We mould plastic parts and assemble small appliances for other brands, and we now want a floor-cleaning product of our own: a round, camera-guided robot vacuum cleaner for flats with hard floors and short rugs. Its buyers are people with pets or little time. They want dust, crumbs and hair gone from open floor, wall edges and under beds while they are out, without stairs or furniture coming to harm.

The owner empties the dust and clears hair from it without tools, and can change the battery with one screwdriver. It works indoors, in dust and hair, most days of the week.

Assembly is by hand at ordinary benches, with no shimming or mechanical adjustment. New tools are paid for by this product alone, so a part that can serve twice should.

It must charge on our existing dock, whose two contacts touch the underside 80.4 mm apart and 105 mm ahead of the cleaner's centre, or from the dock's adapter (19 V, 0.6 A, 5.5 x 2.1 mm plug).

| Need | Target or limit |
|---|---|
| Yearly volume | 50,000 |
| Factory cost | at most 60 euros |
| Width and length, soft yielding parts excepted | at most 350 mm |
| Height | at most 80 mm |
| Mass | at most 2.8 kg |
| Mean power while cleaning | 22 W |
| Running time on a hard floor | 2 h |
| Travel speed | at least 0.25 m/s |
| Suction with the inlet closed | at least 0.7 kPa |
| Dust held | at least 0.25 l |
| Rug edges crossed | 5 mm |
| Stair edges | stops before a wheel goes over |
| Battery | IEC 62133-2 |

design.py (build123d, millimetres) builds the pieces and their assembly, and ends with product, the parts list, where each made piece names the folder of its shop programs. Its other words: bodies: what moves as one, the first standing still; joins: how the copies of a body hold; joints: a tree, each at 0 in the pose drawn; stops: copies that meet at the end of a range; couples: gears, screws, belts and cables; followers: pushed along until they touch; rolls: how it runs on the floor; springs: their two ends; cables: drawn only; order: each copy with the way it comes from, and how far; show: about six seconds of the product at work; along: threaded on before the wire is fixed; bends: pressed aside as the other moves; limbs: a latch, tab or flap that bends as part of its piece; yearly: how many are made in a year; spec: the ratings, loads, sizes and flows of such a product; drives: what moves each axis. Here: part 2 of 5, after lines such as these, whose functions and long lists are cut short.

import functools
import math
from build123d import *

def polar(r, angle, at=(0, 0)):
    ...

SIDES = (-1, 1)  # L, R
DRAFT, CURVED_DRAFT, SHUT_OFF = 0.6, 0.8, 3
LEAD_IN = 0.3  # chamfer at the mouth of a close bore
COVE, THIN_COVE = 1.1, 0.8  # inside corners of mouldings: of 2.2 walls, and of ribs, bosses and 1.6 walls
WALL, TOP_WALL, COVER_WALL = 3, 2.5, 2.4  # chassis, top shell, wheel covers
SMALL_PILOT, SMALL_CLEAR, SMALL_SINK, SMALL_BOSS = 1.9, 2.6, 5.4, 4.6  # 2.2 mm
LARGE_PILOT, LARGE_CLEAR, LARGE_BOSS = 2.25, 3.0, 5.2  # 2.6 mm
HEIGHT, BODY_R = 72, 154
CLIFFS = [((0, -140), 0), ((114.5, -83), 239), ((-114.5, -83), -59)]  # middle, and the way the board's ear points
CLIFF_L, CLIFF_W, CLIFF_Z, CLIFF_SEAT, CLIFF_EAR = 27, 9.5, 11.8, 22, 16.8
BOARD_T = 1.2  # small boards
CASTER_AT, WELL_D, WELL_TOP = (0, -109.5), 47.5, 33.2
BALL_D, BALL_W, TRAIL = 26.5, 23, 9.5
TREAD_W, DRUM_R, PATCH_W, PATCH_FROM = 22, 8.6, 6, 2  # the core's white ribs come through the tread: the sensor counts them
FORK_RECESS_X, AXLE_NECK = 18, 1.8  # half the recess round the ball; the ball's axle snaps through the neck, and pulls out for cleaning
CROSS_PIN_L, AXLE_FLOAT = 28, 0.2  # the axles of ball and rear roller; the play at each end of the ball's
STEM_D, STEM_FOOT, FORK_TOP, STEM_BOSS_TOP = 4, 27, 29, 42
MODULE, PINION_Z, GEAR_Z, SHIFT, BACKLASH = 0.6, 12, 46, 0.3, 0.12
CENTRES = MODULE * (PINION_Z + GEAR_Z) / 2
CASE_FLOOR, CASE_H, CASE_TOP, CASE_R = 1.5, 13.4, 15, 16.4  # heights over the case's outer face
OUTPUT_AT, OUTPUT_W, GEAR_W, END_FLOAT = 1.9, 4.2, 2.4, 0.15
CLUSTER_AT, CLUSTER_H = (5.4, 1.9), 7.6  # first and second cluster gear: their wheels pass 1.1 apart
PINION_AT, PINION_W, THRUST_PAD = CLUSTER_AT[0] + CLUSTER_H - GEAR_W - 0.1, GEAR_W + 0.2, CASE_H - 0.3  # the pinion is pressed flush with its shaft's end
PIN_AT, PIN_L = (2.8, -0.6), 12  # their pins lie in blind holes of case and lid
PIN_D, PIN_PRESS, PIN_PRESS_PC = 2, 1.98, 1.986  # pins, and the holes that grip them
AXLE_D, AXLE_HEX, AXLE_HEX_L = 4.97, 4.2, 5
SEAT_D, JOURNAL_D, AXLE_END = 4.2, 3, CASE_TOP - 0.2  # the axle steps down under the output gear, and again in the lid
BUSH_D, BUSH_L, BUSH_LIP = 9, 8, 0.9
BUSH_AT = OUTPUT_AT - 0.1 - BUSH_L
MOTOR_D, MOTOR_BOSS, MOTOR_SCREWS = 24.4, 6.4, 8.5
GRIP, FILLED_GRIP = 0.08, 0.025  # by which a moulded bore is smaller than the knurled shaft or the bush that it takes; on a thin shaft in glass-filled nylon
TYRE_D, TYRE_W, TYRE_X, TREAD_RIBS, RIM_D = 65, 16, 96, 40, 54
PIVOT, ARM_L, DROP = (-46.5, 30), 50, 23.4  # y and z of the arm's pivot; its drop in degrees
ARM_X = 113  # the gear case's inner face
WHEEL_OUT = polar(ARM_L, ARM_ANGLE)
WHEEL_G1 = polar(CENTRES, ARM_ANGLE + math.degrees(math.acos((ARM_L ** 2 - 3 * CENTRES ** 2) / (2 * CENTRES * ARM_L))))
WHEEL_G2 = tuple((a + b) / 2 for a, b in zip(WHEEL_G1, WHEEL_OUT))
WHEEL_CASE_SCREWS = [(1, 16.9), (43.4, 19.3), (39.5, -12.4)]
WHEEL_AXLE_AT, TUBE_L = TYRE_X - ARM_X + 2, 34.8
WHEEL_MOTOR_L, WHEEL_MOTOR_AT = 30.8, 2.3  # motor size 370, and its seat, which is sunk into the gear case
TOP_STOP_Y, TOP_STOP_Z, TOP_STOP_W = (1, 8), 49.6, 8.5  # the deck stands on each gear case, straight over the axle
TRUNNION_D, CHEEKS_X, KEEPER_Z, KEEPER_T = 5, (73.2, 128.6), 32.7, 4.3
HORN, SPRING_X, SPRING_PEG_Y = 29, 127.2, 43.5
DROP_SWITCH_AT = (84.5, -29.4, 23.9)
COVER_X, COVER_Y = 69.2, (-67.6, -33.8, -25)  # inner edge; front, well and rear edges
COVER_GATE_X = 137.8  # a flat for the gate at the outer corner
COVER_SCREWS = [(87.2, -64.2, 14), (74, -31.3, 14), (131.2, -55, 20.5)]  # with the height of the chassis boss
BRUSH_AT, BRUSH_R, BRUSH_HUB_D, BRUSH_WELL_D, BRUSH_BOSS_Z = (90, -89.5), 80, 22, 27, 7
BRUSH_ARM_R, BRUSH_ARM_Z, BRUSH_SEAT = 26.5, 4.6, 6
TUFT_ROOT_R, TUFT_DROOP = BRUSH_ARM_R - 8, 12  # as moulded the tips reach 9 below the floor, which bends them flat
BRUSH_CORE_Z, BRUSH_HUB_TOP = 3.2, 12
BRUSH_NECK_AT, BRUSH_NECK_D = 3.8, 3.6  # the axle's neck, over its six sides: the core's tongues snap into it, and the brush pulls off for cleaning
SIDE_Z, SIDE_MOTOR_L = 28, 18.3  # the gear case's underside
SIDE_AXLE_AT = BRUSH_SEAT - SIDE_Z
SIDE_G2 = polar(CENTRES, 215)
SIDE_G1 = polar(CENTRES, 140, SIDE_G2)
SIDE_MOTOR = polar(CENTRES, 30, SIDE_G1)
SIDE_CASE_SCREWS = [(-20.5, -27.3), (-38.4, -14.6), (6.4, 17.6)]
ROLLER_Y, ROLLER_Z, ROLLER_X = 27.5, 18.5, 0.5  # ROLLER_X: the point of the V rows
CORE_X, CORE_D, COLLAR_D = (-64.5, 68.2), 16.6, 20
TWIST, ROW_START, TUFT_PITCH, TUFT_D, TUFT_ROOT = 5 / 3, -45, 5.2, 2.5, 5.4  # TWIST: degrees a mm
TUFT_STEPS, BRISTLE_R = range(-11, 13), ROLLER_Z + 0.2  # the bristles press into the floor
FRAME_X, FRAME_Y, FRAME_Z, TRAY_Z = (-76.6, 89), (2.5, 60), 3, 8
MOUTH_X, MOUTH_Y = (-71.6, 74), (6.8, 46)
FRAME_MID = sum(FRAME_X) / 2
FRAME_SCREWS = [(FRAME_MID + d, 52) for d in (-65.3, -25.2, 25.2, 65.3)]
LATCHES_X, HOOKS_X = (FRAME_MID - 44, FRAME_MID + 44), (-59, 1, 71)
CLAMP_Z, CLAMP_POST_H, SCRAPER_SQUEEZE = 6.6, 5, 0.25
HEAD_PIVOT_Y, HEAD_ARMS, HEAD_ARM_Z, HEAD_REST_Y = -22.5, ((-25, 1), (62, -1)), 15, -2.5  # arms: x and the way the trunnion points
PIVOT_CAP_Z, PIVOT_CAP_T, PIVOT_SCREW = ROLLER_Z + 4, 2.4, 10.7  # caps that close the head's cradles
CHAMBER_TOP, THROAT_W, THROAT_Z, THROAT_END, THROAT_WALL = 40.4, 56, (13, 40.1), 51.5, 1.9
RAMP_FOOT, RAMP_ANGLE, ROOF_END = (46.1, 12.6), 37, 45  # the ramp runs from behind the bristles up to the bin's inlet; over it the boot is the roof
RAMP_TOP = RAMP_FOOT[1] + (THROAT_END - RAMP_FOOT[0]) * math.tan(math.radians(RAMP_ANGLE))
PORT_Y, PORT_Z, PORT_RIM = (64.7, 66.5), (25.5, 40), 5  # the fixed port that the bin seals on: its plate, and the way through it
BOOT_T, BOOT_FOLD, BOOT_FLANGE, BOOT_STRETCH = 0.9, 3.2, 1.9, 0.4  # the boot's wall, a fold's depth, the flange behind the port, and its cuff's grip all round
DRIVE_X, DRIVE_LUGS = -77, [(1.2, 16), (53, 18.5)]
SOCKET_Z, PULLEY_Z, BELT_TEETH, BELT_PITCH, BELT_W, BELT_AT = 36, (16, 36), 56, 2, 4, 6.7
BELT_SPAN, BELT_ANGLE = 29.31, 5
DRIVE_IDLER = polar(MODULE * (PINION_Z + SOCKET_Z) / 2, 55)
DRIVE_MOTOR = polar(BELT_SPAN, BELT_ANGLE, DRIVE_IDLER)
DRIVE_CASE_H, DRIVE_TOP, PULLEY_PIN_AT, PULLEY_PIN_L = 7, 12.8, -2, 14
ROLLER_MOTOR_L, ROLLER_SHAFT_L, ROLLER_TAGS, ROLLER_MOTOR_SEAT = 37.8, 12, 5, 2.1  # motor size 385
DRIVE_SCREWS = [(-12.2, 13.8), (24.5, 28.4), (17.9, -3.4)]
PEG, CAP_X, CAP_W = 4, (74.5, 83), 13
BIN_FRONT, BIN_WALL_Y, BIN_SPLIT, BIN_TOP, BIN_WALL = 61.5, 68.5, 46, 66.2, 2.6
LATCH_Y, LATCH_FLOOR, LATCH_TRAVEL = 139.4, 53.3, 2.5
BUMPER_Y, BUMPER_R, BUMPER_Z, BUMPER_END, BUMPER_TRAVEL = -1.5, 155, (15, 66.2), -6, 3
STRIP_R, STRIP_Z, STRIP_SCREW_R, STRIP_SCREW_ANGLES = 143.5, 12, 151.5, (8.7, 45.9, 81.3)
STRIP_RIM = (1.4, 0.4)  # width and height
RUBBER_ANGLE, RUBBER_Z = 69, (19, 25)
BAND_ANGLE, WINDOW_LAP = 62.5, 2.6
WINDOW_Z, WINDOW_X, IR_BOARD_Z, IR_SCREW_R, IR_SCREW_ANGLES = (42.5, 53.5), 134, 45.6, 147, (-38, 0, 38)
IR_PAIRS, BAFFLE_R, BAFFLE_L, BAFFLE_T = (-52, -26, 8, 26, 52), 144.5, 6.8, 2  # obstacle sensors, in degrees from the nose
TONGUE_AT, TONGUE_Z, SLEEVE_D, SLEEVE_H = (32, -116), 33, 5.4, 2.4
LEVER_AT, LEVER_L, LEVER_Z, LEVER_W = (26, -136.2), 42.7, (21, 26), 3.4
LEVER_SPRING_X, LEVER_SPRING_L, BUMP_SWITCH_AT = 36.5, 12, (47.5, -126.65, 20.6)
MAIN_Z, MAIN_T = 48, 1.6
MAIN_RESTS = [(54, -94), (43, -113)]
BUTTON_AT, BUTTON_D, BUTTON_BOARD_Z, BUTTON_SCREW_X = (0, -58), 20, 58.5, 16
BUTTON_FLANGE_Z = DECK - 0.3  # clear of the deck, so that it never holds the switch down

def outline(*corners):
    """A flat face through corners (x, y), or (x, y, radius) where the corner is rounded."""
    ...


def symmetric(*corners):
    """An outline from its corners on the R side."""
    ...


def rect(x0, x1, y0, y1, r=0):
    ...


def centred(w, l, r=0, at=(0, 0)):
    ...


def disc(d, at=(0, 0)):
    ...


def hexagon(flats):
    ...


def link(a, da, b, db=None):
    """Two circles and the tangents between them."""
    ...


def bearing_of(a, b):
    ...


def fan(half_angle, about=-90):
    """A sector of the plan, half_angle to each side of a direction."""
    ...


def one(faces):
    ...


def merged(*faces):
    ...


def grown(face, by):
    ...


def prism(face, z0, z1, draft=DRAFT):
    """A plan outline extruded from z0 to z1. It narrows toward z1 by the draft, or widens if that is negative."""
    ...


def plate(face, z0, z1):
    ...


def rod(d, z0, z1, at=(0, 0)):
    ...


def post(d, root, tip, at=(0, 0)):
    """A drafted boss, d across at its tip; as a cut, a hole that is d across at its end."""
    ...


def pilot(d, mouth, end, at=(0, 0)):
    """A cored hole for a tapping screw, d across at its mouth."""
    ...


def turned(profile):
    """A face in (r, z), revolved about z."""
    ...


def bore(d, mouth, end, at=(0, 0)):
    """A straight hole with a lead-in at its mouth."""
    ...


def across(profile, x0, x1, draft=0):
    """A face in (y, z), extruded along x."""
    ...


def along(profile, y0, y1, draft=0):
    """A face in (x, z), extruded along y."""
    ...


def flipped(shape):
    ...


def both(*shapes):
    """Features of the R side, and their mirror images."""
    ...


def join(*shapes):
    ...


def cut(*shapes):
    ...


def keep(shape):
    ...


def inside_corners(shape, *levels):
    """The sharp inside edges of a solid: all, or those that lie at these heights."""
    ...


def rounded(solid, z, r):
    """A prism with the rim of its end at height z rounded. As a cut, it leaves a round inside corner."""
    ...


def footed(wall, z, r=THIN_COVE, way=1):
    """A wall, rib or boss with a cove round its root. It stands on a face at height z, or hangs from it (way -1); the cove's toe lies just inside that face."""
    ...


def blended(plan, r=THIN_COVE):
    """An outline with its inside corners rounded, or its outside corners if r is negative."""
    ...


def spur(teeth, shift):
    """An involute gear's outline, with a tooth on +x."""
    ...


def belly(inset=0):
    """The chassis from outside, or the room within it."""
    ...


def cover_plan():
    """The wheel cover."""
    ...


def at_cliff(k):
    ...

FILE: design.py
def make_camera_window():
    with BuildPart() as window:
        add(turned(outline((0, 0.8), (5.5, 0.8), (5.5, 0), (10, 0), (10, 3, 0.4), (7, 3), (6.4, 2.6), (0, 2.6))))
    return window.part


def make_button():
    stem_foot = BUTTON_BOARD_Z + BOARD_T + 4.3
    r, flange = BUTTON_D / 2, BUTTON_FLANGE_Z
    with BuildPart() as button:
        add(turned(outline((0, stem_foot), (1.5, stem_foot), (1.6, HEIGHT - 1.8), (r - 1.7, HEIGHT - 1.8), (r - 1.6, flange - 1.2), (r + 1.6, flange - 1.2), (r + 1.6, flange),
                           (r, flange), (r - 0.1, HEIGHT, 0.8), (0, HEIGHT))))
    return button.part


# ---------------------------------------------------------------- caster

def axle_ear(at, d, root, x0, x1):
    """An ear that hangs from the height `root` round an axle at (y, z)."""
    y, z = at
    side = merged(disc(d, at), outline((y - d / 2, z), (y + d / 2, z), (y + d / 2 + 1, root), (y - d / 2 - 1, root)))
    return across(side, x0 - 1, x1 + 1) & prism(rect(x0, x1, y - d, y + d), root, z - d)


def axle_clip():
    """The seat of the ball's axle, in (y, z): it is open downward through a neck and a lead-in."""
    way_in = symmetric((AXLE_NECK / 2, 0), (AXLE_NECK / 2, -1), (AXLE_NECK / 2 + 0.8, -2.6))
    return merged(disc(PIN_PRESS), way_in).translate((TRAIL, BALL_D / 2, 0))


def axle_stop(root):
    """It hangs beyond an end of the ball's axle, free of the seat's jaws, and has a lead-in."""
    x, z = CROSS_PIN_L / 2 + AXLE_FLOAT, BALL_D / 2
    side = outline((x - 1, root), (x - 1, z + 1.2), (x, z + 1.2), (x + 0.03, z - 0.8), (x + 0.6, z - 1.8), (x + 1.7, z - 1.8), (x + 1.8, root))
    return along(side, TRAIL - 2, TRAIL + 2) & prism(rect(0, FORK_RECESS_X, TRAIL - 0.8, TRAIL + 0.8), root, z - 2)


def make_caster_fork():
    r, top, half = WELL_D / 2 - 1.1, FORK_TOP, BALL_W / 2 + 0.4
    front = TRAIL - BALL_D / 2 - 0.8
    hood, recess = rect(-half, half, front, 40), symmetric((half - 0.5, front - 0.5, 8), (FORK_RECESS_X, front + 4, 5), (FORK_RECESS_X, 40))
    with BuildPart() as fork:
        add(turned(outline((0, 7), (11, 7, 30), (r - 0.2, 13, 3), (r, top), (0, top))))
        cut(turned(outline((0, 9), (10.5, 9, 28), (r - 2, 14.2, 1.5), (r - 1.7, top), (0, top))))
        behind = merged(grown(recess, 1.9), rect(-30, 30, front + 4, 30))
        join(*[(s & turned(outline((0, 8), (11, 8, 29), (r - 1, 13.6), (r - 1, top), (0, top)))).solid() for s in (prism(behind, 0, 18), prism(grown(hood, 1.9), 0, top))])
        cut(prism(recess, 16.2, 0, -DRAFT), prism(hood, top - 1.8, 0, -DRAFT))
        join(*both(axle_ear((TRAIL, BALL_D / 2), 4.8, 17, half + 0.1, half + 2), axle_stop(17)))
        join(post(8, STEM_FOOT, WELL_TOP - 0.1))
        cut(*both(across(axle_clip(), half, half + 2.2)), pilot(STEM_D - 0.06, WELL_TOP - 0.1, STEM_FOOT - 1), plate(rect(-10, 10, 7.5, 14.5, 2), top - 3, top))  # window for the sensor
    return fork.part


def barrel():
    h = TREAD_W / 2
    with BuildPart() as body:
        with BuildSketch(Plane.XZ):
            with BuildLine():
                ThreePointArc((10.2, -h), (BALL_D / 2, 0), (10.2, h))
                Polyline((10.2, h), (0, h), (0, -h), (10.2, -h))
            make_face()
        revolve(axis=Axis.Z)
    return body.part.rotate(Axis.Z, 30)


def patches():
    """Three ribs at each end of the ball, staggered: the angle of each, and its end."""
    return [(60 * k, 1 if k % 2 else -1) for k in range(6)]


def patch_plan(angle):
    return Rot(0, 0, angle) * rect(DRUM_R - 1, BALL_D / 2 + 1, -PATCH_W / 2, PATCH_W / 2)


def ball_core():
    """The core from outside: a drum with its ribs."""
    h = TREAD_W / 2
    drum = turned(outline((0, -h), (DRUM_R - 0.15, -h), (DRUM_R, 0), (DRUM_R - 0.15, h), (0, h)))
    return drum.fuse(*[prism(patch_plan(angle), end * PATCH_FROM, end * h) for angle, end in patches()])


def make_caster_ball():
    h, r = BALL_W / 2, DRUM_R - 1.5
    with BuildPart() as ball:
        add(ball_core())
        keep(barrel())
        cut(*[rounded(prism(disc(2 * r), end, end * h, -DRAFT), end, THIN_COVE) for end in SIDES],
            *[rounded(prism(Rot(0, 0, angle) * rect(r - 2, DRUM_R + 0.2, -1.5, 1.5, 1), end * (PATCH_FROM + 1.5), end * h, -DRAFT), end * (PATCH_FROM + 1.5), THIN_COVE) for angle, end in patches()])
        join(*[footed(post(5.6, 0, end * h), end, way=end) for end in SIDES])
        cut(prism(disc(2.2), 0, h, -0.5), prism(disc(2.2), 0, -h, -0.5))
    return ball.part


def make_caster_tread():
    with BuildPart() as tread:
        add(barrel())
        cut(ball_core())
    return tread.part


def make_caster_stem():
    clip = STEM_BOSS_TOP + 0.1
    with BuildPart() as stem:  # knurled in the fork
        add(turned(outline((0, STEM_FOOT + 0.2), (1.7, STEM_FOOT + 0.2), (1.98, STEM_FOOT + 0.5), (1.98, clip), (1.6, clip), (1.6, clip + 0.7), (1.98, clip + 0.7),
                           (1.98, clip + 1.7), (1.7, clip + 2), (0, clip + 2))))
    return stem.part


# ---------------------------------------------------------------- bumper, drawn about its own centre

def bumper_face(z):
    """The outer radius of the bumper's wall at a height."""
    return BUMPER_R - (z - BUMPER_Z[0]) * 0.01


def strip_screws():
    return [polar(STRIP_SCREW_R, -90 + angle) for angle in STRIP_SCREW_ANGLES]


def bumper_plan():
    return symmetric((170, -170), (170, BUMPER_END), (151.3, BUMPER_END), (145, -15.3))


def tongue_plan():
    x, y = TONGUE_AT[0], TONGUE_AT[1] - BUMPER_Y
    return link((x, y), 12, (x, -160), 13)


def make_bumper():
    z0, z1 = BUMPER_Z
    x, y = TONGUE_AT[0], TONGUE_AT[1] - BUMPER_Y
    r1 = bumper_face(z1)
    within = turned(outline((0, z0), (BUMPER_R - 1, z0), (r1 - 1, 60), (0, 60)))
    with BuildPart() as bumper:
        add(turned(outline((BUMPER_R, z0), (r1, z1, 7.5), (142, z1), (142, z1 - 1.6), (r1 - 2, z1 - 2.3, 5.3), (BUMPER_R - 2, z0))))
        keep(plate(bumper_plan(), z0 - 1, 70))
        join(*both(*[(prism(link(at, SMALL_BOSS + 0.2, (at[0] * 1.02, at[1] * 1.02)), z0, z0 + 8) & within).solid() for at in strip_screws()]))
        # two slotted tongues, tapered for the slide that forms them
        tongue = plate(tongue_plan(), TONGUE_Z, TONGUE_Z + 3) & across(outline((-160, TONGUE_Z), (-100, TONGUE_Z), (-100, TONGUE_Z + 1.9), (-160, TONGUE_Z + 2.5)), 0, 60)
        gusset = across(outline((-156, TONGUE_Z + 1), (-156, TONGUE_Z - 6.2), (y + 2.5, TONGUE_Z), (y + 2.5, TONGUE_Z + 1)), 0, 60) & within
        ribs = [gusset & prism(rect(x + s * 4.5 - 0.65, x + s * 4.5 + 0.65, -160, y + 2.5), TONGUE_Z + 1, TONGUE_Z - 7, 0.5) for s in SIDES]
        join(*both((tongue & within).solid(), *[rib.solid() for rib in ribs]))
        slack = 0.5
        cut(*both(plate(link((x, y - slack / 2), SLEEVE_D + slack, (x, y - BUMPER_TRAVEL + slack / 2)), 30, 40), *[pilot(SMALL_PILOT, z0, z0 + 6.6, at) for at in strip_screws()]))
        cut(along(rect(-WINDOW_X, WINDOW_X, *WINDOW_Z, 2), -65, -160, -0.5))
    return bumper.part


def strip_opening(by=0):
    """The strip's inner edge, with notches that pass the cliff sensors over the bumper's whole travel."""
    notches, r = [], STRIP_R + by
    for k, (_, angle) in enumerate(CLIFFS):
        dx, dy = polar(BUMPER_TRAVEL, angle + 90)
        notches.append(Pos(0, -BUMPER_Y - BUMPER_TRAVEL / 2) * at_cliff(k) * centred(CLIFF_L + 7.6 + abs(dx) + 2 * by, CLIFF_W + 4.4 + abs(dy) + 2 * by, 2 + by))
    plan = merged(disc(2 * r), *notches)
    return plan.fillet_2d(2.4 - by, [v for v in plan.vertices() if v.Y < -1 and abs(math.hypot(v.X, v.Y) - r) < 0.01])


def make_bumper_strip():
    z0, z1 = STRIP_Z, BUMPER_Z[0]
    with BuildPart() as strip:
        add(turned(outline((STRIP_R - 1, z1), (STRIP_R - 1, z0), (BUMPER_R, z0, 1.2), (BUMPER_R, z1))))
        join(plate(strip_opening(STRIP_RIM[0]), z0 - STRIP_RIM[1], z0))  # a rim along the inner edge
        cut(prism(strip_opening(), z1, z0 - 1, -0.5))
        join(*both(plate(one(disc(15, (146.5, -24)) & disc(2 * BUMPER_R - 6)), z0 + 0.6, z1)))  # wider at the end screws
        keep(plate(symmetric((170, -170), (170, BUMPER_END), (147.5, BUMPER_END), (137, -24)), 0, 20))
        cut(*both(*[rod(4.9, z0 - 1, z0 + 1.6, at) for at in strip_screws()]))
        cut(*both(*[rod(SMALL_CLEAR, z0, z1, at) for at in strip_screws()]))
    return strip.part


def make_bumper_rubber():
    z0, z1 = RUBBER_Z
    with BuildPart() as rubber:
        add(turned(outline((bumper_face(z0), z0), (BUMPER_R + 1.3, z0), (BUMPER_R + 1.2, z1, 0.8), (bumper_face(z1), z1))))
        keep(prism(fan(RUBBER_ANGLE), z0, z1, SHUT_OFF))
    return rubber.part


def ir_screws():
    return [polar(IR_SCREW_R, -90 + angle) for angle in IR_SCREW_ANGLES]


def make_infrared_band():
    w0, w1 = WINDOW_Z
    z0, z1 = w0 - WINDOW_LAP, w1 + WINDOW_LAP
    with BuildPart() as band:
        add(turned(outline((bumper_face(z0) - 2, z0), (bumper_face(z1) - 2, z1), (144, z1), (144, z1 - 1.6), (bumper_face(z1) - 3.6, z1 - 1.6), (bumper_face(z0) - 3.6, z0))))
        keep(prism(fan(BAND_ANGLE), z0, z1, SHUT_OFF))
        pane = turned(outline((152, w0 + 0.1), (bumper_face(w0) - 0.2, w0 + 0.1), (bumper_face(w1) - 0.2, w1 - 0.1), (152, w1 - 0.1)))
        join((pane & prism(rect(1.8 - WINDOW_X, WINDOW_X - 1.8, -170, 0), w0, w1)).solid(), *[post(SMALL_BOSS, z1 - 1, IR_BOARD_Z + BOARD_T, at) for at in ir_screws()])
        cut(*[pilot(SMALL_PILOT, IR_BOARD_Z + BOARD_T, z1 - 1.6, at) for at in ir_screws()])
    return band.part


def make_sensor_baffle():  # it stands between an obstacle sensor's emitter and receiver, pressed lightly on window and flange
    with BuildPart() as baffle:
        add(plate(rect(0, BAFFLE_L, 0, WINDOW_Z[1] + WINDOW_LAP - 1.4 - IR_BOARD_Z - BOARD_T), 0, BAFFLE_T))
    return baffle.part


def make_bumper_arm():  # the same piece serves both sides
    h = (LEVER_Z[1] - LEVER_Z[0]) / 2
    plan = merged(disc(8.4), link((0, 0), LEVER_W, (LEVER_L, 0)))
    with BuildPart() as arm:
        join(prism(plan, 0, h), prism(plan, 0, -h))
        join(along(disc(3, (LEVER_SPRING_X - LEVER_AT[0], 0)), 0, LEVER_W / 2 + 3))  # peg for the spring
        cut(prism(disc(5.05), 0, h, -DRAFT), prism(disc(5.05), 0, -h, -DRAFT))
    return arm.part


# ---------------------------------------------------------------- gears shared by wheels and side brushes

def make_motor_pinion():
    with BuildPart() as pinion:
        add(plate(spur(PINION_Z, SHIFT), 0, PINION_W))
        cut(bore(2 - GRIP, 0, PINION_W / 2), bore(2 - GRIP, PINION_W, PINION_W / 2))
    return pinion.part


def make_cluster_gear():
    top = CLUSTER_H
    with BuildPart() as gear:
        join(plate(spur(PINION_Z, SHIFT), 0, top - GEAR_W), plate(spur(GEAR_Z, -SHIFT), top - GEAR_W, top))
        cut(*[plate(one(disc(22) - disc(10)), z, z + 0.5) for z in (top - GEAR_W, top - 0.5)], bore(PIN_D + 0.1, 0, top))
    return gear.part


def make_output_gear():
    with BuildPart() as gear:
        add(plate(spur(GEAR_Z, -SHIFT), 0, OUTPUT_W))
        cut(*[plate(one(disc(21.5) - disc(9.5)), z, z + 1.2) for z in (0, OUTPUT_W - 1.2)], bore(SEAT_D - GRIP, 0, OUTPUT_W / 2), bore(SEAT_D - GRIP, OUTPUT_W, OUTPUT_W / 2))
    return gear.part


def axle_steps(at):
    """An axle's outline in (r, z), from the shoulder that stops the output gear, past the one that bears on the lid, to its end. at: the height of its other end in the case."""
    seat, thrust, end = (z - at for z in (OUTPUT_AT, THRUST_PAD - END_FLOAT, AXLE_END))
    return [(AXLE_D / 2, seat), (SEAT_D / 2, seat), (SEAT_D / 2, thrust), (JOURNAL_D / 2, thrust), (JOURNAL_D / 2, end - 0.4), (JOURNAL_D / 2 - 0.4, end), (0, end)]


def axle(at, hollow):
    """A steel axle: z = 0 is its six-sided end, from which a hollow in (r, z) is cut. It is knurled under the output gear."""
    with BuildPart() as shaft:
        add(turned(outline((0, AXLE_HEX_L), (AXLE_D / 2, AXLE_HEX_L), *axle_steps(at))))
        with BuildSketch():
            RegularPolygon(AXLE_HEX / 2, 6, major_radius=False)
        extrude(amount=AXLE_HEX_L)
        cut(turned(hollow))
    return shaft.part


def make_wheel_axle():
    return axle(WHEEL_AXLE_AT, outline((0, 0), (1.25, 0), (1.25, 5.2), (1.025, 5.2), (1.025, 6.6), (0, 7.2)))  # M2.5


def make_brush_axle():
    return axle(SIDE_AXLE_AT, rect(BRUSH_NECK_D / 2, AXLE_D, BRUSH_NECK_AT, AXLE_HEX_L))


def motor_screws(motor, first_gear):
    """A motor's two screws stand across the line to its first gear."""
    return [polar(MOTOR_SCREWS, bearing_of(motor, first_gear) + turn, motor) for turn in (-90, 90)]


def case_plan(motor, gears, inset=0):
    return merged(disc(MOTOR_D + 0.8 - 2 * inset, motor), *[disc(2 * (CASE_R - inset), at) for at in gears])


def ears(screws, toward):
    return [link(at, SMALL_BOSS + 0.6, polar(2.5, bearing_of(at, min(toward, key=lambda c: math.dist(c, at))), at)) for at in screws]


def case_features(motor, g1, g2, out, screws):
    """Tub, pin bosses and bush seat of a gear case, added to the piece in hand."""
    gears = (g1, g2, out)
    add(prism(blended(merged(case_plan(motor, gears), *ears(screws, (motor, *gears)))), 0, CASE_H, CURVED_DRAFT))
    cut(rounded(prism(case_plan(motor, gears, 1.5), CASE_FLOOR, CASE_H, -CURVED_DRAFT), CASE_FLOOR, THIN_COVE))
    join(footed(post(4.6, 1, CLUSTER_AT[0] - END_FLOAT, g1), CASE_FLOOR), rod(6, PIN_AT[1] - 1.1, CLUSTER_AT[1] - END_FLOAT, g2), footed(post(BUSH_D + 3.6, 1, BUSH_AT - BUSH_LIP, out), 0, way=-1))
    cut(*[bore(PIN_PRESS, top - END_FLOAT, z, at) for top, z, at in zip(CLUSTER_AT, PIN_AT, (g1, g2))], bore(BUSH_D - GRIP, CASE_FLOOR, BUSH_AT, out), rod(AXLE_D + 1.2, BUSH_AT - BUSH_LIP, 0, out))


def lid_features(motor, g1, g2, out, screws):
    """Plate, locating lip and bosses of a gear case's lid, added to the piece in hand."""
    gears = (g1, g2, out)
    add(plate(merged(case_plan(motor, gears, 0.1), *ears(screws, (motor, *gears))), CASE_H, CASE_TOP))
    lip = one(case_plan(motor, gears, 1.5) - case_plan(motor, gears, 2.7) - disc(2 * CASE_R + 3, g1) - disc(MOTOR_D + 3, motor))
    tips = [z + CLUSTER_H + END_FLOAT for z in CLUSTER_AT]
    join(plate(lip, CASE_H - 1, CASE_H), rod(5, tips[0], CASE_TOP + 1, g1), post(4.4, CASE_H, tips[1], g2), rod(8, THRUST_PAD, CASE_H, out))
    cut(*[bore(PIN_D + 0.06, tip, z + PIN_L + 0.2, at) for tip, z, at in zip(tips, PIN_AT, (g1, g2))], rod(JOURNAL_D + 0.1, 12, CASE_TOP, out), *[rod(SMALL_CLEAR, 12, CASE_TOP, at) for at in screws])


# ---------------------------------------------------------------- wheel modules. On the arm: z runs outward along the pivot, x to the rear, y up

WHEEL_TRAIN = ((0, 0), WHEEL_G1, WHEEL_G2, WHEEL_OUT, WHEEL_CASE_SCREWS)
TUBE_MOUTH = MOTOR_D + 0.3 + 2 * TUBE_L * math.tan(math.radians(CURVED_DRAFT))


@functools.cache
def make_wheel_case_right():
    seat, bulkhead = WHEEL_MOTOR_AT, WHEEL_MOTOR_AT + CASE_FLOOR
    with BuildPart() as case:
        case_features(*WHEEL_TRAIN)
        join(prism(disc(MOTOR_D + 3.4), 0, bulkhead, CURVED_DRAFT))  # cup for the motor's nose
        fillet(min(inside_corners(case.part, bulkhead), key=lambda edge: edge.position_at(0.5).length), THIN_COVE)
        join(prism(disc(MOTOR_D + 4.2), 0, -TUBE_L, 0.5), rod(MOTOR_D + 4.2, 0, 1.2),
             prism(rect(TOP_STOP_Y[0] - PIVOT[0] - 2.5, TOP_STOP_Y[1] - PIVOT[0] + 0.5, WHEEL_OUT[1] + CASE_R - 1.2, TOP_STOP_Z - PIVOT[1]), 0, TOP_STOP_W + 0.5, 0.5))  # motor tube, and the pad that carries the robot
        cut(rounded(prism(disc(TUBE_MOUTH), -TUBE_L, seat, CURVED_DRAFT), seat, THIN_COVE), prism(rect(-3.5, 3.5, 10, 16), 6.5 - TUBE_L, -TUBE_L, -1))  # the notch passes the lead and keys the cap
        cut(bore(MOTOR_BOSS + 0.1, seat, bulkhead), *[rod(2.3, seat, bulkhead, at) for at in motor_screws((0, 0), WHEEL_G1)], *[pilot(SMALL_PILOT, CASE_H, CASE_FLOOR, at) for at in WHEEL_CASE_SCREWS])
    return case.part


@functools.cache
def make_wheel_lid_right():
    with BuildPart() as lid:
        lid_features(*WHEEL_TRAIN)
        horn = outline((-10.5, 5), (-7.4, HORN + 3, 2.4), (-1.5, HORN + 3, 2.4), (-1.5, 5))
        join(plate(horn, CASE_H, CASE_TOP), rod(8, CASE_TOP, CASE_TOP + 0.3), rod(TRUNNION_D, CASE_TOP, CASE_TOP + 3.8))
        cut(rod(2, CASE_H - 1, CASE_TOP + 1, (-4.3, HORN)), rod(2, CASE_H, CASE_TOP + 2))
    return lid.part


def make_wheel_case_left():
    return mirror(make_wheel_case_right(), Plane.YZ)


def make_wheel_lid_left():
    return mirror(make_wheel_lid_right(), Plane.YZ)


@functools.cache
def make_motor_cap_right():
    end, mouth = -TUBE_L, TUBE_MOUTH
    tilt = Rot(0, 0, DROP)
    with BuildPart() as cap:
        add(plate(merged(disc(MOTOR_D + 3.4), tilt * rect(10, 19.6, 0, 2.2)), end - 1.5, end))
        join(plate(one(disc(mouth + 0.04) - disc(mouth - 2.4)), end, end + 1.8), plate(rect(-3.3, 3.3, 12, 13.6), end, end + 1.5), rod(TRUNNION_D, end - 5, end - 1.5),
             tilt * prism(rect(14.8, 19.6, 0, 2.2), end, end + 4, 0.5))  # spigot, key, trunnion, and the fin that presses the drop switch
        cut(rod(2, end - 3.8, end))
    return cap.part


def make_motor_cap_left():
    return mirror(make_motor_cap_right(), Plane.YZ)


@functools.cache
def make_wheel_cover_right():
    py, pz = PIVOT
    sx, sy, sz = DROP_SWITCH_AT
    plan = one(grown(cover_plan(), -0.3) & rect(0, COVER_GATE_X, -100, 0))
    dropped = polar(CENTRES, bearing_of((0, 0), WHEEL_G1) - DROP, PIVOT)
    with BuildPart() as cover:
        add(plate(plan, 0, COVER_SCREWS[2][2]) & belly())
        cut(belly(COVER_WALL))
        # cheeks for the arm's trunnions, its drop stop, the drop switch's socket and the screw bosses
        inner = [prism(rect(x - 0.15, x + 3.15, py - 5, py + 5), 5, KEEPER_Z - 0.2, 0.5) for x in CHEEKS_X]
        inner += [prism(rect(113.5, 118.5, -39, COVER_Y[1] - 0.3), 5, 16.4),
                  prism(centred(15.2, 8.1, 0, (sx, sy)), 5, sz + 0.8, 0.5), *[post(8.2, 5, z, (x, y)) & prism(plan, 5, z) for x, y, z in COVER_SCREWS[:2]]]
        join(*[(s & belly(WALL / 2) & plate(plan, 0, 40)).solid() for s in inner])
        x, y, z = COVER_SCREWS[2]
        join((prism(link((x, y), 6.6, (x - 2, y + 0.8)), 10, z) & belly()).solid(), rod(6.3, z - 1.6, z, (x, y)))
        cut(across(disc(2 * CASE_R, dropped), 112.6, 119), across(disc(2 * CASE_R + 0.8, dropped), 119, CHEEKS_X[1] - 0.2), across(disc(MOTOR_D + 1.6, PIVOT), 124, CHEEKS_X[1] - 0.3))
        cut(*[across(merged(disc(TRUNNION_D + 0.2, PIVOT), rect(py - 2.6, py + 2.6, pz, 40)), x - 1, x + 4) for x in CHEEKS_X])
        cut(prism(centred(12.76, 5.76, 0, (sx, sy)), sz - 1.5, 30, -0.5), prism(centred(11.4, 4, 0, (sx, sy)), 13, sz, -0.5), prism(centred(11.4, 4, 0, (sx, sy + 3)), 15, 30, -0.5))
        cut(*[post(SMALL_SINK, 0, z - 1.6, (x, y)) for x, y, z in COVER_SCREWS])
        cut(*[rod(SMALL_CLEAR, 0, z + 1, (x, y)) for x, y, z in COVER_SCREWS])
    return cover.part


def make_wheel_cover_left():
    return mirror(make_wheel_cover_right(), Plane.YZ)


def make_wheel_hub():  # z = 0 is the inner face
    r, hub_end = RIM_D / 2, ARM_X + BUSH_AT - BUSH_LIP - TYRE_X - 0.3
    with BuildPart() as hub:
        add(turned(outline((0, 0), (r + 1.5, 0), (r + 1.5, 1.2), (r, 1.2), (r - 0.15, TYRE_W), (r - 2.1, TYRE_W), (r - 2.3, 2.2), (5, 2.2), (4.9, hub_end), (0, hub_end))))
        with PolarLocations(0, 6):  # spokes
            add(prism(rect(4.5, r - 1.5, -0.8, 0.8), 2, hub_end - 0.5))
        fillet([edge for edge in inside_corners(hub.part) if 2 < edge.position_at(0.5).Z < hub_end - 1], THIN_COVE)
        cut(prism(hexagon(AXLE_HEX + 0.03), 2, 2 + AXLE_HEX_L, -DRAFT), post(AXLE_D + 0.08, hub_end, 2 + AXLE_HEX_L), rod(2.8, 0, 2), plate(one(disc(46) - disc(43)), 0, 0.4))
    return hub.part


def make_tyre():
    r, step = TYRE_D / 2, 360 / TREAD_RIBS
    tread = outline(*[polar(radius, step * (k + t) + 90) for k in range(TREAD_RIBS) for radius, t in ((r - 1.2, -0.37), (r - 0.02, -0.26), (r - 0.02, 0.26), (r - 1.2, 0.37))])
    with BuildPart() as tyre:
        join(prism(tread, TYRE_W / 2, 0, 0.5), prism(tread, TYRE_W / 2, TYRE_W, 0.5))
        cut(turned(outline((0, 0), (RIM_D / 2 + 1.5, 0), (RIM_D / 2 + 1.5, 1.2), (RIM_D / 2, 1.2), (RIM_D / 2 - 0.15, TYRE_W), (0, TYRE_W))))
    return tyre.part


def spring_tube(outer, wire, length):
    with BuildPart() as spring:
        with BuildSketch():
            Circle(outer / 2)
            Circle(outer / 2 - wire, mode=Mode.SUBTRACT)
        extrude(amount=length)
    return spring.part


WHEEL_SPRING = (7, 0.8, SPRING_PEG_Y - 2.1 - PIVOT[0] + 1.5)  # outside, wire, fitted length
BUMPER_SPRING = (4.5, 0.5, LEVER_SPRING_L - 0.05)
LATCH_SPRING = (7.4, 0.6, BIN_TOP - 1.6 - LATCH_FLOOR - 1.6)


def make_wheel_spring():
    return spring_tube(*WHEEL_SPRING)


def make_bumper_spring():
    return spring_tube(*BUMPER_SPRING)


def make_latch_spring():
    return spring_tube(*LATCH_SPRING)


# ---------------------------------------------------------------- side brushes, drawn about the brush's axis

SIDE_TRAIN = (SIDE_MOTOR, SIDE_G1, SIDE_G2, (0, 0), SIDE_CASE_SCREWS)


@functools.cache
def make_side_case_right():
    with BuildPart() as case:
        case_features(*SIDE_TRAIN)
        cut(*[post(SMALL_CLEAR, CASE_H + 1, -0.1, at) for at in SIDE_CASE_SCREWS])
    return case.part

@functools.cache
def make_side_lid_right():
    with BuildPart() as lid:
        lid_features(*SIDE_TRAIN)
        join(post(2, CASE_TOP, MAIN_Z - SIDE_Z, (MAIN_RESTS[0][0] - BRUSH_AT[0], MAIN_RESTS[0][1] - BRUSH_AT[1])))  # a rest for the main board
        cut(bore(MOTOR_BOSS + 0.1, CASE_TOP, 12, SIDE_MOTOR), *[rod(2.3, 12, CASE_TOP, at) for at in motor_screws(SIDE_MOTOR, SIDE_G1)])
    return lid.part


def make_side_case_left():
    return mirror(make_side_case_right(), Plane.YZ)


def make_side_lid_left():
    return mirror(make_side_lid_right(), Plane.YZ)


def at_tuft(k):
    """A side tuft's frame: x runs along it from its root, drooping to the floor."""
    return Rot(0, 0, 120 * k) * Pos(TUFT_ROOT_R, 0, BRUSH_ARM_Z) * Rot(0, TUFT_DROOP, 0)


def tuft_root():
    return plate(rect(0, 9, -1.8, 1.8), -1, 1)


def brush_core_blank():
    """The rigid core from outside: a sleeve, and three wings that key it into the rubber."""
    wings = [Rot(0, 0, 120 * k) * plate(rect(3, 7.3, -1.5, 1.5), BRUSH_CORE_Z, BRUSH_CORE_Z + 1.6) for k in range(3)]
    return post(8.2, BRUSH_CORE_Z, BRUSH_HUB_TOP).fuse(*wings)


def make_side_brush_core():
    with BuildPart() as core:
        add(brush_core_blank())
        cut(prism(hexagon(AXLE_HEX + 0.15), BRUSH_SEAT, BRUSH_SEAT + AXLE_HEX_L, -DRAFT), rod(AXLE_D + 0.25, BRUSH_SEAT + AXLE_HEX_L, BRUSH_HUB_TOP),
            rod(5.4, 0, BRUSH_SEAT - 1.6))
        neck, tip = BRUSH_SEAT + BRUSH_NECK_AT, BRUSH_SEAT + AXLE_HEX_L
        slot = one(rect(-1.8, 1.8, 1, 5) - rect(-1.1, 1.1, 0, 3.1))
        for turn in (0, 180):  # two tongues, each with a ridge that snaps into the axle's neck
            cut(Rot(0, 0, turn) * prism(slot, BRUSH_HUB_TOP, BRUSH_SEAT + 0.4), Rot(0, 0, turn) * plate(rect(-1.4, 1.4, 1, 4), tip, BRUSH_HUB_TOP + 1))
            join(Rot(0, 0, turn) * across(outline((2.4, neck - 0.2), (1.9, neck + 0.3), (1.9, neck + 0.5), (2.4, neck + 1.1)), -1, 1))
    return core.part


def make_side_brush_hub():
    r, top = BRUSH_HUB_D / 2, BRUSH_HUB_TOP
    root, tip = BRUSH_ARM_Z, BRUSH_ARM_Z - (BRUSH_ARM_R - TUFT_ROOT_R) * math.tan(math.radians(TUFT_DROOP))
    sections = [Plane.YZ.offset(x) * rect(-2.8, 2.8, z0, z1, 0.8) for x, z0, z1 in ((8, 2.1, 6), (TUFT_ROOT_R, root - 2.1, root + 1.8), (BRUSH_ARM_R, tip - 1.8, tip + 1.8))]
    arm = Solid.make_loft([section.outer_wire() for section in sections], ruled=True)
    with BuildPart() as hub:
        add(turned(outline((3.1, 2), (7, 2, 8), (r, 4.3, 1), (r - 0.1, top), (r - 1.8, top), (r - 1.9, 6), (3, 6))))
        with PolarLocations(0, 3):
            add(arm)
        cut(brush_core_blank(), *[at_tuft(k) * tuft_root() for k in range(3)])
    return hub.part


def bristle_layer(z, bent):
    """A layer of bristles from the side, in the tuft's frame: straight as moulded, or bent up to lie on the floor."""
    if not bent:
        return rect(0, 70, z, z + 0.5)
    droop = math.radians(TUFT_DROOP)
    knee = (BRUSH_ARM_Z - 0.87) / math.sin(droop)
    lower, upper = ([(0, h), (knee - (h + 0.85) * math.tan(droop / 2), h, 70 - h), polar(50, TUFT_DROOP, (knee - (h + 0.85) * math.tan(droop / 2), h))] for h in (z, z + 0.5))
    return outline(*lower, *upper[::-1])


def make_side_tuft(bent=True):
    length = BRUSH_R - TUFT_ROOT_R
    with BuildPart() as tuft:
        add(tuft_root())
        for layer, (count, spread) in enumerate(((7, 5.2), (8, 6), (6, 4.4))):  # layers of bristles
            corners = [(8.5, -1.7)]
            for k in range(count):
                y, reach = spread * (2 * k / (count - 1) - 1), length - 1.1 * ((k * 3 + layer) % 4)
                corners += [(reach, y - 0.3), (reach, y + 0.3)] + [(24, (y + spread / (count - 1)) * 0.48)] * (k < count - 1)
            join(plate(outline(*corners, (8.5, 1.7)), -2, 15) & along(bristle_layer(0.6 * layer - 0.85, bent), -10, 10))
    return tuft.part


# ---------------------------------------------------------------- brush head

def chamber(inset):
    """The section of the roller's chamber, in (y, z)."""
    top, r = CHAMBER_TOP - inset, 20 - inset
    return outline((4.7 + inset, TRAY_Z - inset), (5.1 + inset, top, r), (48.3 - inset, top, r), (48.7 - inset, TRAY_Z - inset))


def airway(foot, top, grow=0):
    """A section of the way from the brush to the bin, in (x, z)."""
    half = THROAT_W / 2 - THROAT_WALL + grow
    return rect(FRAME_MID - half, FRAME_MID + half, foot - grow, top + grow, 2.5 + grow)


def throat(grow=0):
    """The throat's section from outside."""
    half, (foot, top), r = THROAT_W / 2 + grow, THROAT_Z, 4.4 + grow
    return symmetric((half, foot - grow, r), (half - 0.3, top + grow, r)).translate((FRAME_MID, 0, 0))


THROAT_ROOF = THROAT_Z[1] - THROAT_WALL - 0.5


def throat_end():
    return across(outline((ROLLER_Y, 0), (THROAT_END + 0.2, 0), (THROAT_END - 0.3, 45), (ROLLER_Y, 45)), -100, 100)


def throat_rooms():
    """The way through the throat: under its roof, and over its ramp."""
    half, (y, z) = THROAT_W / 2 - THROAT_WALL - 0.3, RAMP_FOOT
    plan, lean = rect(FRAME_MID - half, FRAME_MID + half, 0, 70), bearing_of(RAMP_FOOT, (ROOF_END, THROAT_ROOF))
    roofed = outline((ROLLER_Y + 4, 0), (y, 0), RAMP_FOOT, (ROOF_END, THROAT_ROOF), (ROLLER_Y + 4, THROAT_ROOF))
    ramp = outline(RAMP_FOOT, polar(10, RAMP_ANGLE, RAMP_FOOT), (THROAT_END + 3, 45), polar(32, lean, RAMP_FOOT))
    return [(across(side, -100, 100) & walls).solid() for side, walls in ((roofed, prism(plan, 0, 50, 0.5)), (ramp, prism(plan, z - 1, 50, -0.5)))]


def arm_plan(arm):
    return rect(arm[0] - 1.5, arm[0] + 1.5, HEAD_PIVOT_Y - 2.7, 5.6)


def lug_plan(y):
    return rect(DRIVE_X, DRIVE_X + 7, *((y - 2.4, 5.8) if y < ROLLER_Y else (47.6, y + 2.4)))


def stirrup_webs():
    """The gussets at both ends of each latch's stirrup."""
    slope = across(outline((47.5, TRAY_Z), (61, TRAY_Z), (61, TRAY_Z + 3), (47.5, ROLLER_Z - 1)), -100, 100)
    return [prism(rect(x - 1, x + 1, 47.5, 61), TRAY_Z + 3, ROLLER_Z) & slope for x in (middle + s * 13.6 for middle in LATCHES_X for s in SIDES)]


def drive_holes():
    """The seats of the drive's spigot and pin boss, and the holes for its two screws."""
    seats = ((19.6, (ROLLER_Y, ROLLER_Z)), (5.4, (ROLLER_Y - DRIVE_IDLER[0], ROLLER_Z + DRIVE_IDLER[1])))
    return [*[across(disc(*seat), DRIVE_X - 1, DRIVE_X + 2.6) for seat in seats], *[across(disc(SMALL_PILOT, at), DRIVE_X - 1, DRIVE_X + 7.1, 0.5) for at in DRIVE_LUGS]]


def make_brush_tray():
    x0, x1, t, end = DRIVE_X, FRAME_X[1], 2.4, THROAT_WALL
    with BuildPart() as tray:
        add(across(chamber(0), x0, x1))
        keep(prism(rect(x0, x1, 0, 60), TRAY_Z, 45, 0.5))
        join(*stirrup_webs(), along(throat(), ROLLER_Y + 3, THROAT_END + 1) & throat_end())
        room = (across(chamber(t), x0, x1) & prism(rect(x0 + end + 0.2, x1 - end + 0.1, 0, 60), TRAY_Z - 1, 45, 0.5)).solid()
        ends = room.faces().sort_by(Axis.X)
        cut(room.fillet(COVE, [edge for face in (ends[0], ends[-1]) for edge in face.edges() if edge.center().Z > TRAY_Z]), *throat_rooms())
        # seat of the bearing cap
        seat = prism(rect(CAP_X[0] + 4.4, x1 - 1, ROLLER_Y - CAP_W / 2 - 1.5, ROLLER_Y + CAP_W / 2 + 1.5), TRAY_Z + 4, 45, -0.5) & across(chamber(1), x0, x1 - 1)
        join(seat.solid())
        cut(prism(rect(CAP_X[0], x1 - end - 0.2, ROLLER_Y - CAP_W / 2, ROLLER_Y + CAP_W / 2), ROLLER_Z + CAP_W / 2, TRAY_Z, -0.5),
            *[prism(rect(CAP_X[0], x1 - end - 0.4, ROLLER_Y + s * 3.7 - 2.7, ROLLER_Y + s * 3.7 + 2.7), 36.4, TRAY_Z, -0.5) for s in SIDES])
        # ledges for the frame's hooks, and stirrups for its latches
        join(*[plate(centred(14, 2, 0, (x, 4.7)), TRAY_Z, TRAY_Z + 1.5) for x in HOOKS_X],
             *[plate(one(rect(x - 14.6, x + 14.6, 48, 61.2) - rect(x - 12.6, x + 12.6, 40, 59.6)), TRAY_Z, TRAY_Z + 3) for x in LATCHES_X])
        # arms and trunnions, and lugs for the drive
        for x, way in HEAD_ARMS:
            join(prism(arm_plan((x, way)), ROLLER_Z, HEAD_ARM_Z), prism(arm_plan((x, way)), ROLLER_Z, 2 * ROLLER_Z - HEAD_ARM_Z),
                 across(disc(TRUNNION_D, (HEAD_PIVOT_Y, ROLLER_Z)), x, x + way * 7.8))
        join(*[plate(lug_plan(y), z - 2.2, z + 2.2) for y, z in DRIVE_LUGS])
        cut(*drive_holes())
    return tray.part


def make_pivot_cap():  # x runs from the head's arm along its trunnion; the tongue lies in the cradle's slot
    with BuildPart() as cap:
        add(plate(rect(2, PIVOT_SCREW + 3.3, -4, 4, 1), 0, PIVOT_CAP_T))
        join(plate(rect(2.4, 7.5, -2.55, 2.55), ROLLER_Z + TRUNNION_D / 2 + 0.2 - PIVOT_CAP_Z, 0))
        cut(rod(LARGE_CLEAR, 0, PIVOT_CAP_T, (PIVOT_SCREW, 0)))
    return cap.part


BOOT_CUFF, BOOT_TIP = ROOF_END - 3, PORT_Y[1] + 0.8


def boot_sections(wall):
    """The boot's folds from the throat to the port, as (y, section). Its floor rises all the way, so that no dirt stays in it."""
    y0, y1, sections = THROAT_END + 0.8, PORT_Y[0] - 0.8, []
    for k in range(5):
        foot, top = (a + (b - a) * k / 4 for a, b in zip((RAMP_TOP, THROAT_ROOF), PORT_Z))
        fold = BOOT_FOLD * (k % 2)
        sections.append((y0 + (y1 - y0) * k / 4, airway(foot + fold / 2, top, fold + wall)))
    return sections


def boot_tube(*sections):
    return Solid.make_loft([(Pos(0, 0, -y) * section).outer_wire() for y, section in sections], ruled=True)


def boot_room():
    return [plate(throat(-BOOT_STRETCH), -BOOT_CUFF, -THROAT_END), boot_tube((THROAT_END, airway(RAMP_TOP, THROAT_ROOF)), *boot_sections(0), (BOOT_TIP, airway(*PORT_Z)))]


def make_throat_boot():  # a bellows: its cuff is stretched over the throat, and its neck is buttoned into the fixed port; z runs forward
    t, (front, rear) = BOOT_T, PORT_Y
    with BuildPart() as boot:
        join(plate(throat(t), -BOOT_CUFF, -THROAT_END - 0.8), boot_tube(*boot_sections(t)), plate(airway(*PORT_Z, 3), 0.8 - front, -front), plate(airway(*PORT_Z, t), -front, -rear),
             plate(airway(*PORT_Z, BOOT_FLANGE), -rear, -BOOT_TIP))
        cut(*boot_room(), Rot(-90, 0, 0) * across(chamber(-0.5), -100, 100))
    return boot.part


def cheek_plan(x0, x1, half=14.5):
    return rect(*sorted((x0, x1)), ROLLER_Y - half, ROLLER_Y + half)


def hook_slits():
    return [prism(centred(1.2, 4, 0, (x + s * 7.1, FRAME_Y[0] - 0.3)), FRAME_Z + 2, TRAY_Z + 0.5, -SHUT_OFF) for x in HOOKS_X for s in SIDES]


CHEEKS = ((MOUTH_X[0], 1, 3.4, 1.1), (MOUTH_X[1], -1, 2.2, 1.2))  # half rings round the roller's ends: edge of the mouth, inward, width, width of the wall behind
CHEEK_TOP = ROLLER_Z - 4


def cheek_span():
    """The length of the walls behind the half rings. Their ends lean, for the mould shuts off along them"""
    return prism(cheek_plan(-100, 100), FRAME_Z + 2, CHEEK_TOP, SHUT_OFF)


def latch_span(x):
    """The width of a latch. Its sides lean, for the mould shuts off along them"""
    return prism(rect(x - 10.5, x + 10.5, 50, 62), FRAME_Z, 20, SHUT_OFF)


def latch_window(x, front=55.6):
    return prism(rect(x - 15, x + 15, front, 62, 1), FRAME_Z, TRAY_Z + 1, -SHUT_OFF)


def make_brush_frame():
    (x0, x1), (y0, y1), top = FRAME_X, FRAME_Y, FRAME_Z + 2
    plan, mouth = rect(x0, x1, y0, y1, 2.5), rect(*MOUTH_X, *MOUTH_Y)
    with BuildPart() as frame:
        add(prism(plan, TRAY_Z, FRAME_Z, 2))
        fillet(frame.edges().group_by(Axis.Z)[0], 1.4)
        cut(plate(rect(x0 + 1.8, x1 - 1.8, MOUTH_Y[1] - 4, y1 - 1.8), top, TRAY_Z), plate(rect(MOUTH_X[1] - 1, x1 - 1.8, MOUTH_Y[0], MOUTH_Y[1]), top, TRAY_Z),
            plate(rect(x0 + 1.8, MOUTH_X[0] + 1, MOUTH_Y[0], MOUTH_Y[1]), top, TRAY_Z), plate(rect(x0 + 1.8, x1 - 1.8, y0 + 1.2, 5.3), top, TRAY_Z))
        join(*[rod(7.4, top - 0.5, CLAMP_Z, at) for at in FRAME_SCREWS])
        join(*[prism(cheek_plan(edge - way * wall, edge + way, 15), top - 1, CHEEK_TOP) & cheek_span() for edge, way, _, wall in CHEEKS])
        cut(prism(mouth, FRAME_Z - 1, CHEEK_TOP + 1))
        join(*[across(disc(29, (ROLLER_Y, ROLLER_Z)), -100, 100) & prism(cheek_plan(edge - way * 0.2, edge + way * width), CHEEK_TOP, FRAME_Z) for edge, way, width, _ in CHEEKS])
        cut(across(disc(COLLAR_D + 1.2, (ROLLER_Y, ROLLER_Z)), MOUTH_X[0] - 2, MOUTH_X[1] + 2))
        # a rib under the bearing cap and a stop behind it
        join(prism(centred(6, 1.6, 0, (sum(CAP_X) / 2, ROLLER_Y)), top - 1, ROLLER_Z - CAP_W / 2), prism(rect(CAP_X[1] + 0.1, CAP_X[1] + 2, ROLLER_Y - 5, ROLLER_Y + 5), top - 1, 16))
        join(*[prism(rect(a, b, 48.75, 50.4), top - 1, TRAY_Z + 3) for a, b in ((x0 + 1.2, MOUTH_X[0] - 0.6), (x1 - 7, x1 - 1.2))])  # lugs behind the tray keep the hooks home
        for x in HOOKS_X:  # hooks, each over a window
            cut(prism(rect(x - 6.5, x + 6.5, y0 + 1.15, y0 + 2.4), FRAME_Z, TRAY_Z))
            join(across(outline((y0 + 0.2, TRAY_Z - 1), (y0 + 1.1, TRAY_Z - 1), (y0 + 1.2, TRAY_Z + 1.55), (y0 + 1.7, TRAY_Z + 1.55), (y0 + 1.7, TRAY_Z + 1.9), (y0 + 1.1, TRAY_Z + 3.6),
                                (y0 + 0.2, TRAY_Z + 3.6), (y0 + 0.05, TRAY_Z)), x - 6, x + 6))
        cut(*hook_slits())
        for x in LATCHES_X:  # U-shaped latches, pressed forward by a finger
            cut(latch_window(x))
            join(across(outline((54.3, top - 1), (55.6, top - 1), (55.75, 18, 0.9), (57.9, 18, 0.9), (58.1, FRAME_Z + 0.3), (59.3, FRAME_Z + 0.3), (59.4, TRAY_Z + 3.05), (60.2, TRAY_Z + 3.05),
                                (60.2, TRAY_Z + 3.4), (59.2, TRAY_Z + 6.5), (59.1, 19.2, 2.1), (54.5, 19.2, 2.1)), x - 11, x + 11) & latch_span(x))
        cut(*[rod(5, FRAME_Z - 1, top, at) for at in FRAME_SCREWS], plate(rect(SCRAPER_X[0] - 0.2, SCRAPER_X[1] + 0.2, 47, 48.2), top - 0.8, top))
        cut(*[rod(SMALL_CLEAR, FRAME_Z, TRAY_Z, at) for at in FRAME_SCREWS])
    return frame.part


SCRAPER = [(48.1, FRAME_Z + 1.3), (48.1, CLAMP_Z + SCRAPER_SQUEEZE), (45.2, CLAMP_Z + SCRAPER_SQUEEZE), (40.3, 0.7), (41, 0), (45.6, FRAME_Z + 2), (47.1, FRAME_Z + 2),
           (47.1, FRAME_Z + 1.3)]  # section in (y, z), with a bead
SCRAPER_X = (MOUTH_X[0] + 0.3, MOUTH_X[1] - 0.3)


def make_scraper():
    with BuildPart() as scraper:
        with BuildSketch(Plane.YZ.offset(SCRAPER_X[0])):
            Polygon(*SCRAPER[::-1], align=None)
        extrude(amount=SCRAPER_X[1] - SCRAPER_X[0], dir=(1, 0, 0))
    return scraper.part


def make_scraper_clamp():
    with BuildPart() as clamp:
        add(plate(merged(rect(MOUTH_X[0], MOUTH_X[1] + 0.5, MOUTH_Y[1] - 0.3, 52), *[disc(SMALL_BOSS + 1.4, at) for at in FRAME_SCREWS]), CLAMP_Z, TRAY_Z - 0.1))
        join(*[post(SMALL_BOSS, CLAMP_Z + 1, CLAMP_Z + CLAMP_POST_H, at) for at in FRAME_SCREWS])
        cut(*[pilot(SMALL_PILOT, CLAMP_Z, CLAMP_Z + CLAMP_POST_H, at) for at in FRAME_SCREWS])
    return clamp.part


def tuft_places():
    """Each roller tuft's place along the core, and its angle from straight down toward the rear."""
    return [(k * TUFT_PITCH, ROW_START + 120 * row + TWIST * abs(k) * TUFT_PITCH) for row in range(3) for k in TUFT_STEPS]


def at_roller_tuft(x, angle):
    return Pos(x, 0, 0) * Rot(angle + 180, 0, 0) * Pos(0, 0, TUFT_ROOT)


def roller_blank():
    """The roller's core as moulded, along x; x = 0 is the point of the V. Its six facets twist with the rows."""
    r, start = CORE_D / 2, ROW_START - 90 + 30
    section = Face(Wire([Edge.make_three_point_arc(polar(r, start + 60 * k), polar(r - 0.35, start + 60 * k + 30), polar(r, start + 60 * k + 60)) for k in range(6)]))
    with BuildPart() as core:
        for way, length in ((-1, -CORE_X[0]), (1, CORE_X[1])):
            half = Plane.YZ * Solid.extrude_linear_with_rotation(section, (0, 0, 0), (0, 0, length), TWIST * length)
            add(half if way > 0 else flipped(half))
        cut(across(one(disc(8.6) - rect(-5, 5, 3.3, 5)), CORE_X[0], -1, 0.5), across(disc(8.6), CORE_X[1], 1, 0.5))  # the flat takes the drive
    return core.part


def make_roller_core():
    with BuildPart() as core:
        add(roller_blank())
        hole = turned(outline((0, -0.3 * TUFT_D), (TUFT_D / 2, 0), (TUFT_D / 2, 4), (0, 4)))
        cut(*[at_roller_tuft(*place) * hole for place in tuft_places()])
    return core.part


def make_roller_tuft():
    with BuildPart() as tuft:
        add(rod(TUFT_D + 0.08, 0, 3))
        with BuildSketch(Plane.XY.offset(3)):
            Polygon(*[polar(1.2 if k % 2 else 0.85, 30 * k) for k in range(12)], align=None)
        with BuildSketch(Plane.XY.offset(BRISTLE_R - TUFT_ROOT)):
            Polygon(*[polar(2.4 if k % 2 else 1.1, 30 * k) for k in range(12)], align=None)
        loft(ruled=True)
    return tuft.part


def collar(length):
    """A roller end's cup: z = 0 meets the core."""
    r = COLLAR_D / 2
    return turned(outline((0, 0), (r, 0), (r - 0.1, length), (r - 1.4, length), (r - 1.5, 1.8, THIN_COVE), (3.6, 1.8, THIN_COVE), (3.5, length), (0, length)))


DRIVE_END_L, IDLE_END_L = ROLLER_X + CORE_X[0] + 71.8, 4.7


def make_roller_drive_end():
    with BuildPart() as end:
        add(collar(DRIVE_END_L))
        join(prism(one(disc(8.55) - rect(-5, 5, 3.27, 5)), 0, -7, 0.5), prism(centred(PEG, PEG, 0.4), DRIVE_END_L, DRIVE_END_L + 4.8, 0.5))
        cut(rounded(post(3, -8, DRIVE_END_L - 2), DRIVE_END_L - 2, THIN_COVE))
    return end.part


def make_roller_idle_end():
    with BuildPart() as end:
        add(collar(IDLE_END_L))
        join(prism(disc(8.55), 0, -7, 0.5), rod(5, IDLE_END_L, IDLE_END_L + 1.6))
        cut(bore(3 - GRIP, IDLE_END_L + 1.6, -0.5), post(4, -8, -0.5))
    return end.part


def make_felt_washer():
    with BuildPart() as washer:
        with BuildSketch():
            Circle(COLLAR_D / 2 - 0.5)
            Circle(2.9, mode=Mode.SUBTRACT)
        extrude(amount=1)
    return washer.part


def make_bearing_cap():
    length = CAP_X[1] - CAP_X[0]
    with BuildPart() as cap:
        add(prism(centred(CAP_W, CAP_W, 1.5), 0, length, 0.5))
        cut(rod(9.5, 0, 0.5), rod(9.95, 0.5, 4.5), rod(7.5, 4.5, length - 1.6))  # a lip keeps the bearing in
    return cap.part


# The roller's drive: z runs outward from the tray's L end, x forward from the roller's axis, y up

def drive_stages(inset=0):
    """The outlines round the gear pair and round the belt."""
    roller, idler, motor = 26.8 - 2 * inset, 28.2 - 2 * inset, 25 - 2 * inset
    return link((0, 0), roller, DRIVE_IDLER, idler), link(DRIVE_IDLER, idler + 0.02, DRIVE_MOTOR, motor)


def drive_plan(inset=0):
    return merged(*drive_stages(inset))


def drive_ears():
    return merged(drive_plan(), *ears(DRIVE_SCREWS, ((0, 0), DRIVE_IDLER, DRIVE_MOTOR)))


def drive_lugs():
    return [(ROLLER_Y - y, z - ROLLER_Z) for y, z in DRIVE_LUGS]


def drive_motor_screws():
    return [polar(8, BELT_ANGLE + turn, DRIVE_MOTOR) for turn in (-90, 90)]


def make_drive_case():
    front, rear = drive_lugs()
    with BuildPart() as case:
        add(prism(drive_ears(), 0, DRIVE_CASE_H, 0.5))
        join(plate(link(front, 6, (front[0], 4)), 0, 1.8), plate(link(rear, 6, (-12.6, 2), 9), 0, 1.8), prism(disc(19.4), 0, -4.1))
        cut(prism(drive_plan(1.5), 1.8, DRIVE_CASE_H, -0.5))
        join(rod(5, PULLEY_PIN_AT - 0.9, 2.05, DRIVE_IDLER), *[rod(5, 1, ROLLER_MOTOR_SEAT, at) for at in drive_motor_screws()])
        cut(bore(15.96, 1.8, -3.2), rod(13.5, -5, 0), bore(PIN_PRESS, 2.05, PULLEY_PIN_AT, DRIVE_IDLER), bore(10.1, 0, 2, DRIVE_MOTOR), *[rod(2.8, -1, 3, at) for at in drive_motor_screws()],
            *[rod(SMALL_CLEAR, -1, 1.8, at) for at in drive_lugs()], *[pilot(SMALL_PILOT, DRIVE_CASE_H, 0, at) for at in DRIVE_SCREWS])
    return case.part


def make_drive_cover():
    with BuildPart() as cover:
        join(plate(drive_ears(), DRIVE_CASE_H, DRIVE_CASE_H + 1.6), prism(drive_plan(0.1), DRIVE_CASE_H + 1, DRIVE_TOP, 0.5))
        cut(*[rounded(prism(plan, DRIVE_CASE_H, DRIVE_TOP - 1.6, 0.5), DRIVE_TOP - 1.6, THIN_COVE) for plan in drive_stages(1.4)])
        join(rod(5, DRIVE_TOP - 1.85, DRIVE_TOP + 0.2, DRIVE_IDLER))
        cut(bore(PIN_D + 0.06, DRIVE_TOP - 1.85, PULLEY_PIN_AT + PULLEY_PIN_L + 0.15, DRIVE_IDLER), bore(3.15, DRIVE_TOP - 1.6, DRIVE_TOP), rod(3.2, 9, DRIVE_TOP, DRIVE_MOTOR), *[rod(SMALL_CLEAR, 6, 9, at) for at in DRIVE_SCREWS])
    return cover.part


def make_socket_gear():
    with BuildPart() as gear:
        join(plate(spur(SOCKET_Z, -SHIFT), 2.2, 5.4), turned(outline((0, -4), (4.01 - LEAD_IN, -4), (4.01, LEAD_IN - 4), (4.01, 2), (0, 2))), rod(10, 1.8, 2.2), prism(disc(3.05), DRIVE_TOP - 0.3, 5.4, -0.5))
        cut(prism(centred(PEG + 0.2, PEG + 0.2, 0.3), -4, 2.2, 0.5))
    return gear.part


BELT_LAND, BELT_BACK, BELT_TOOTH = 0.254, 0.376, [(0.216, 0.706), (0.481, 0.471), (0.68, 0)]  # GT2
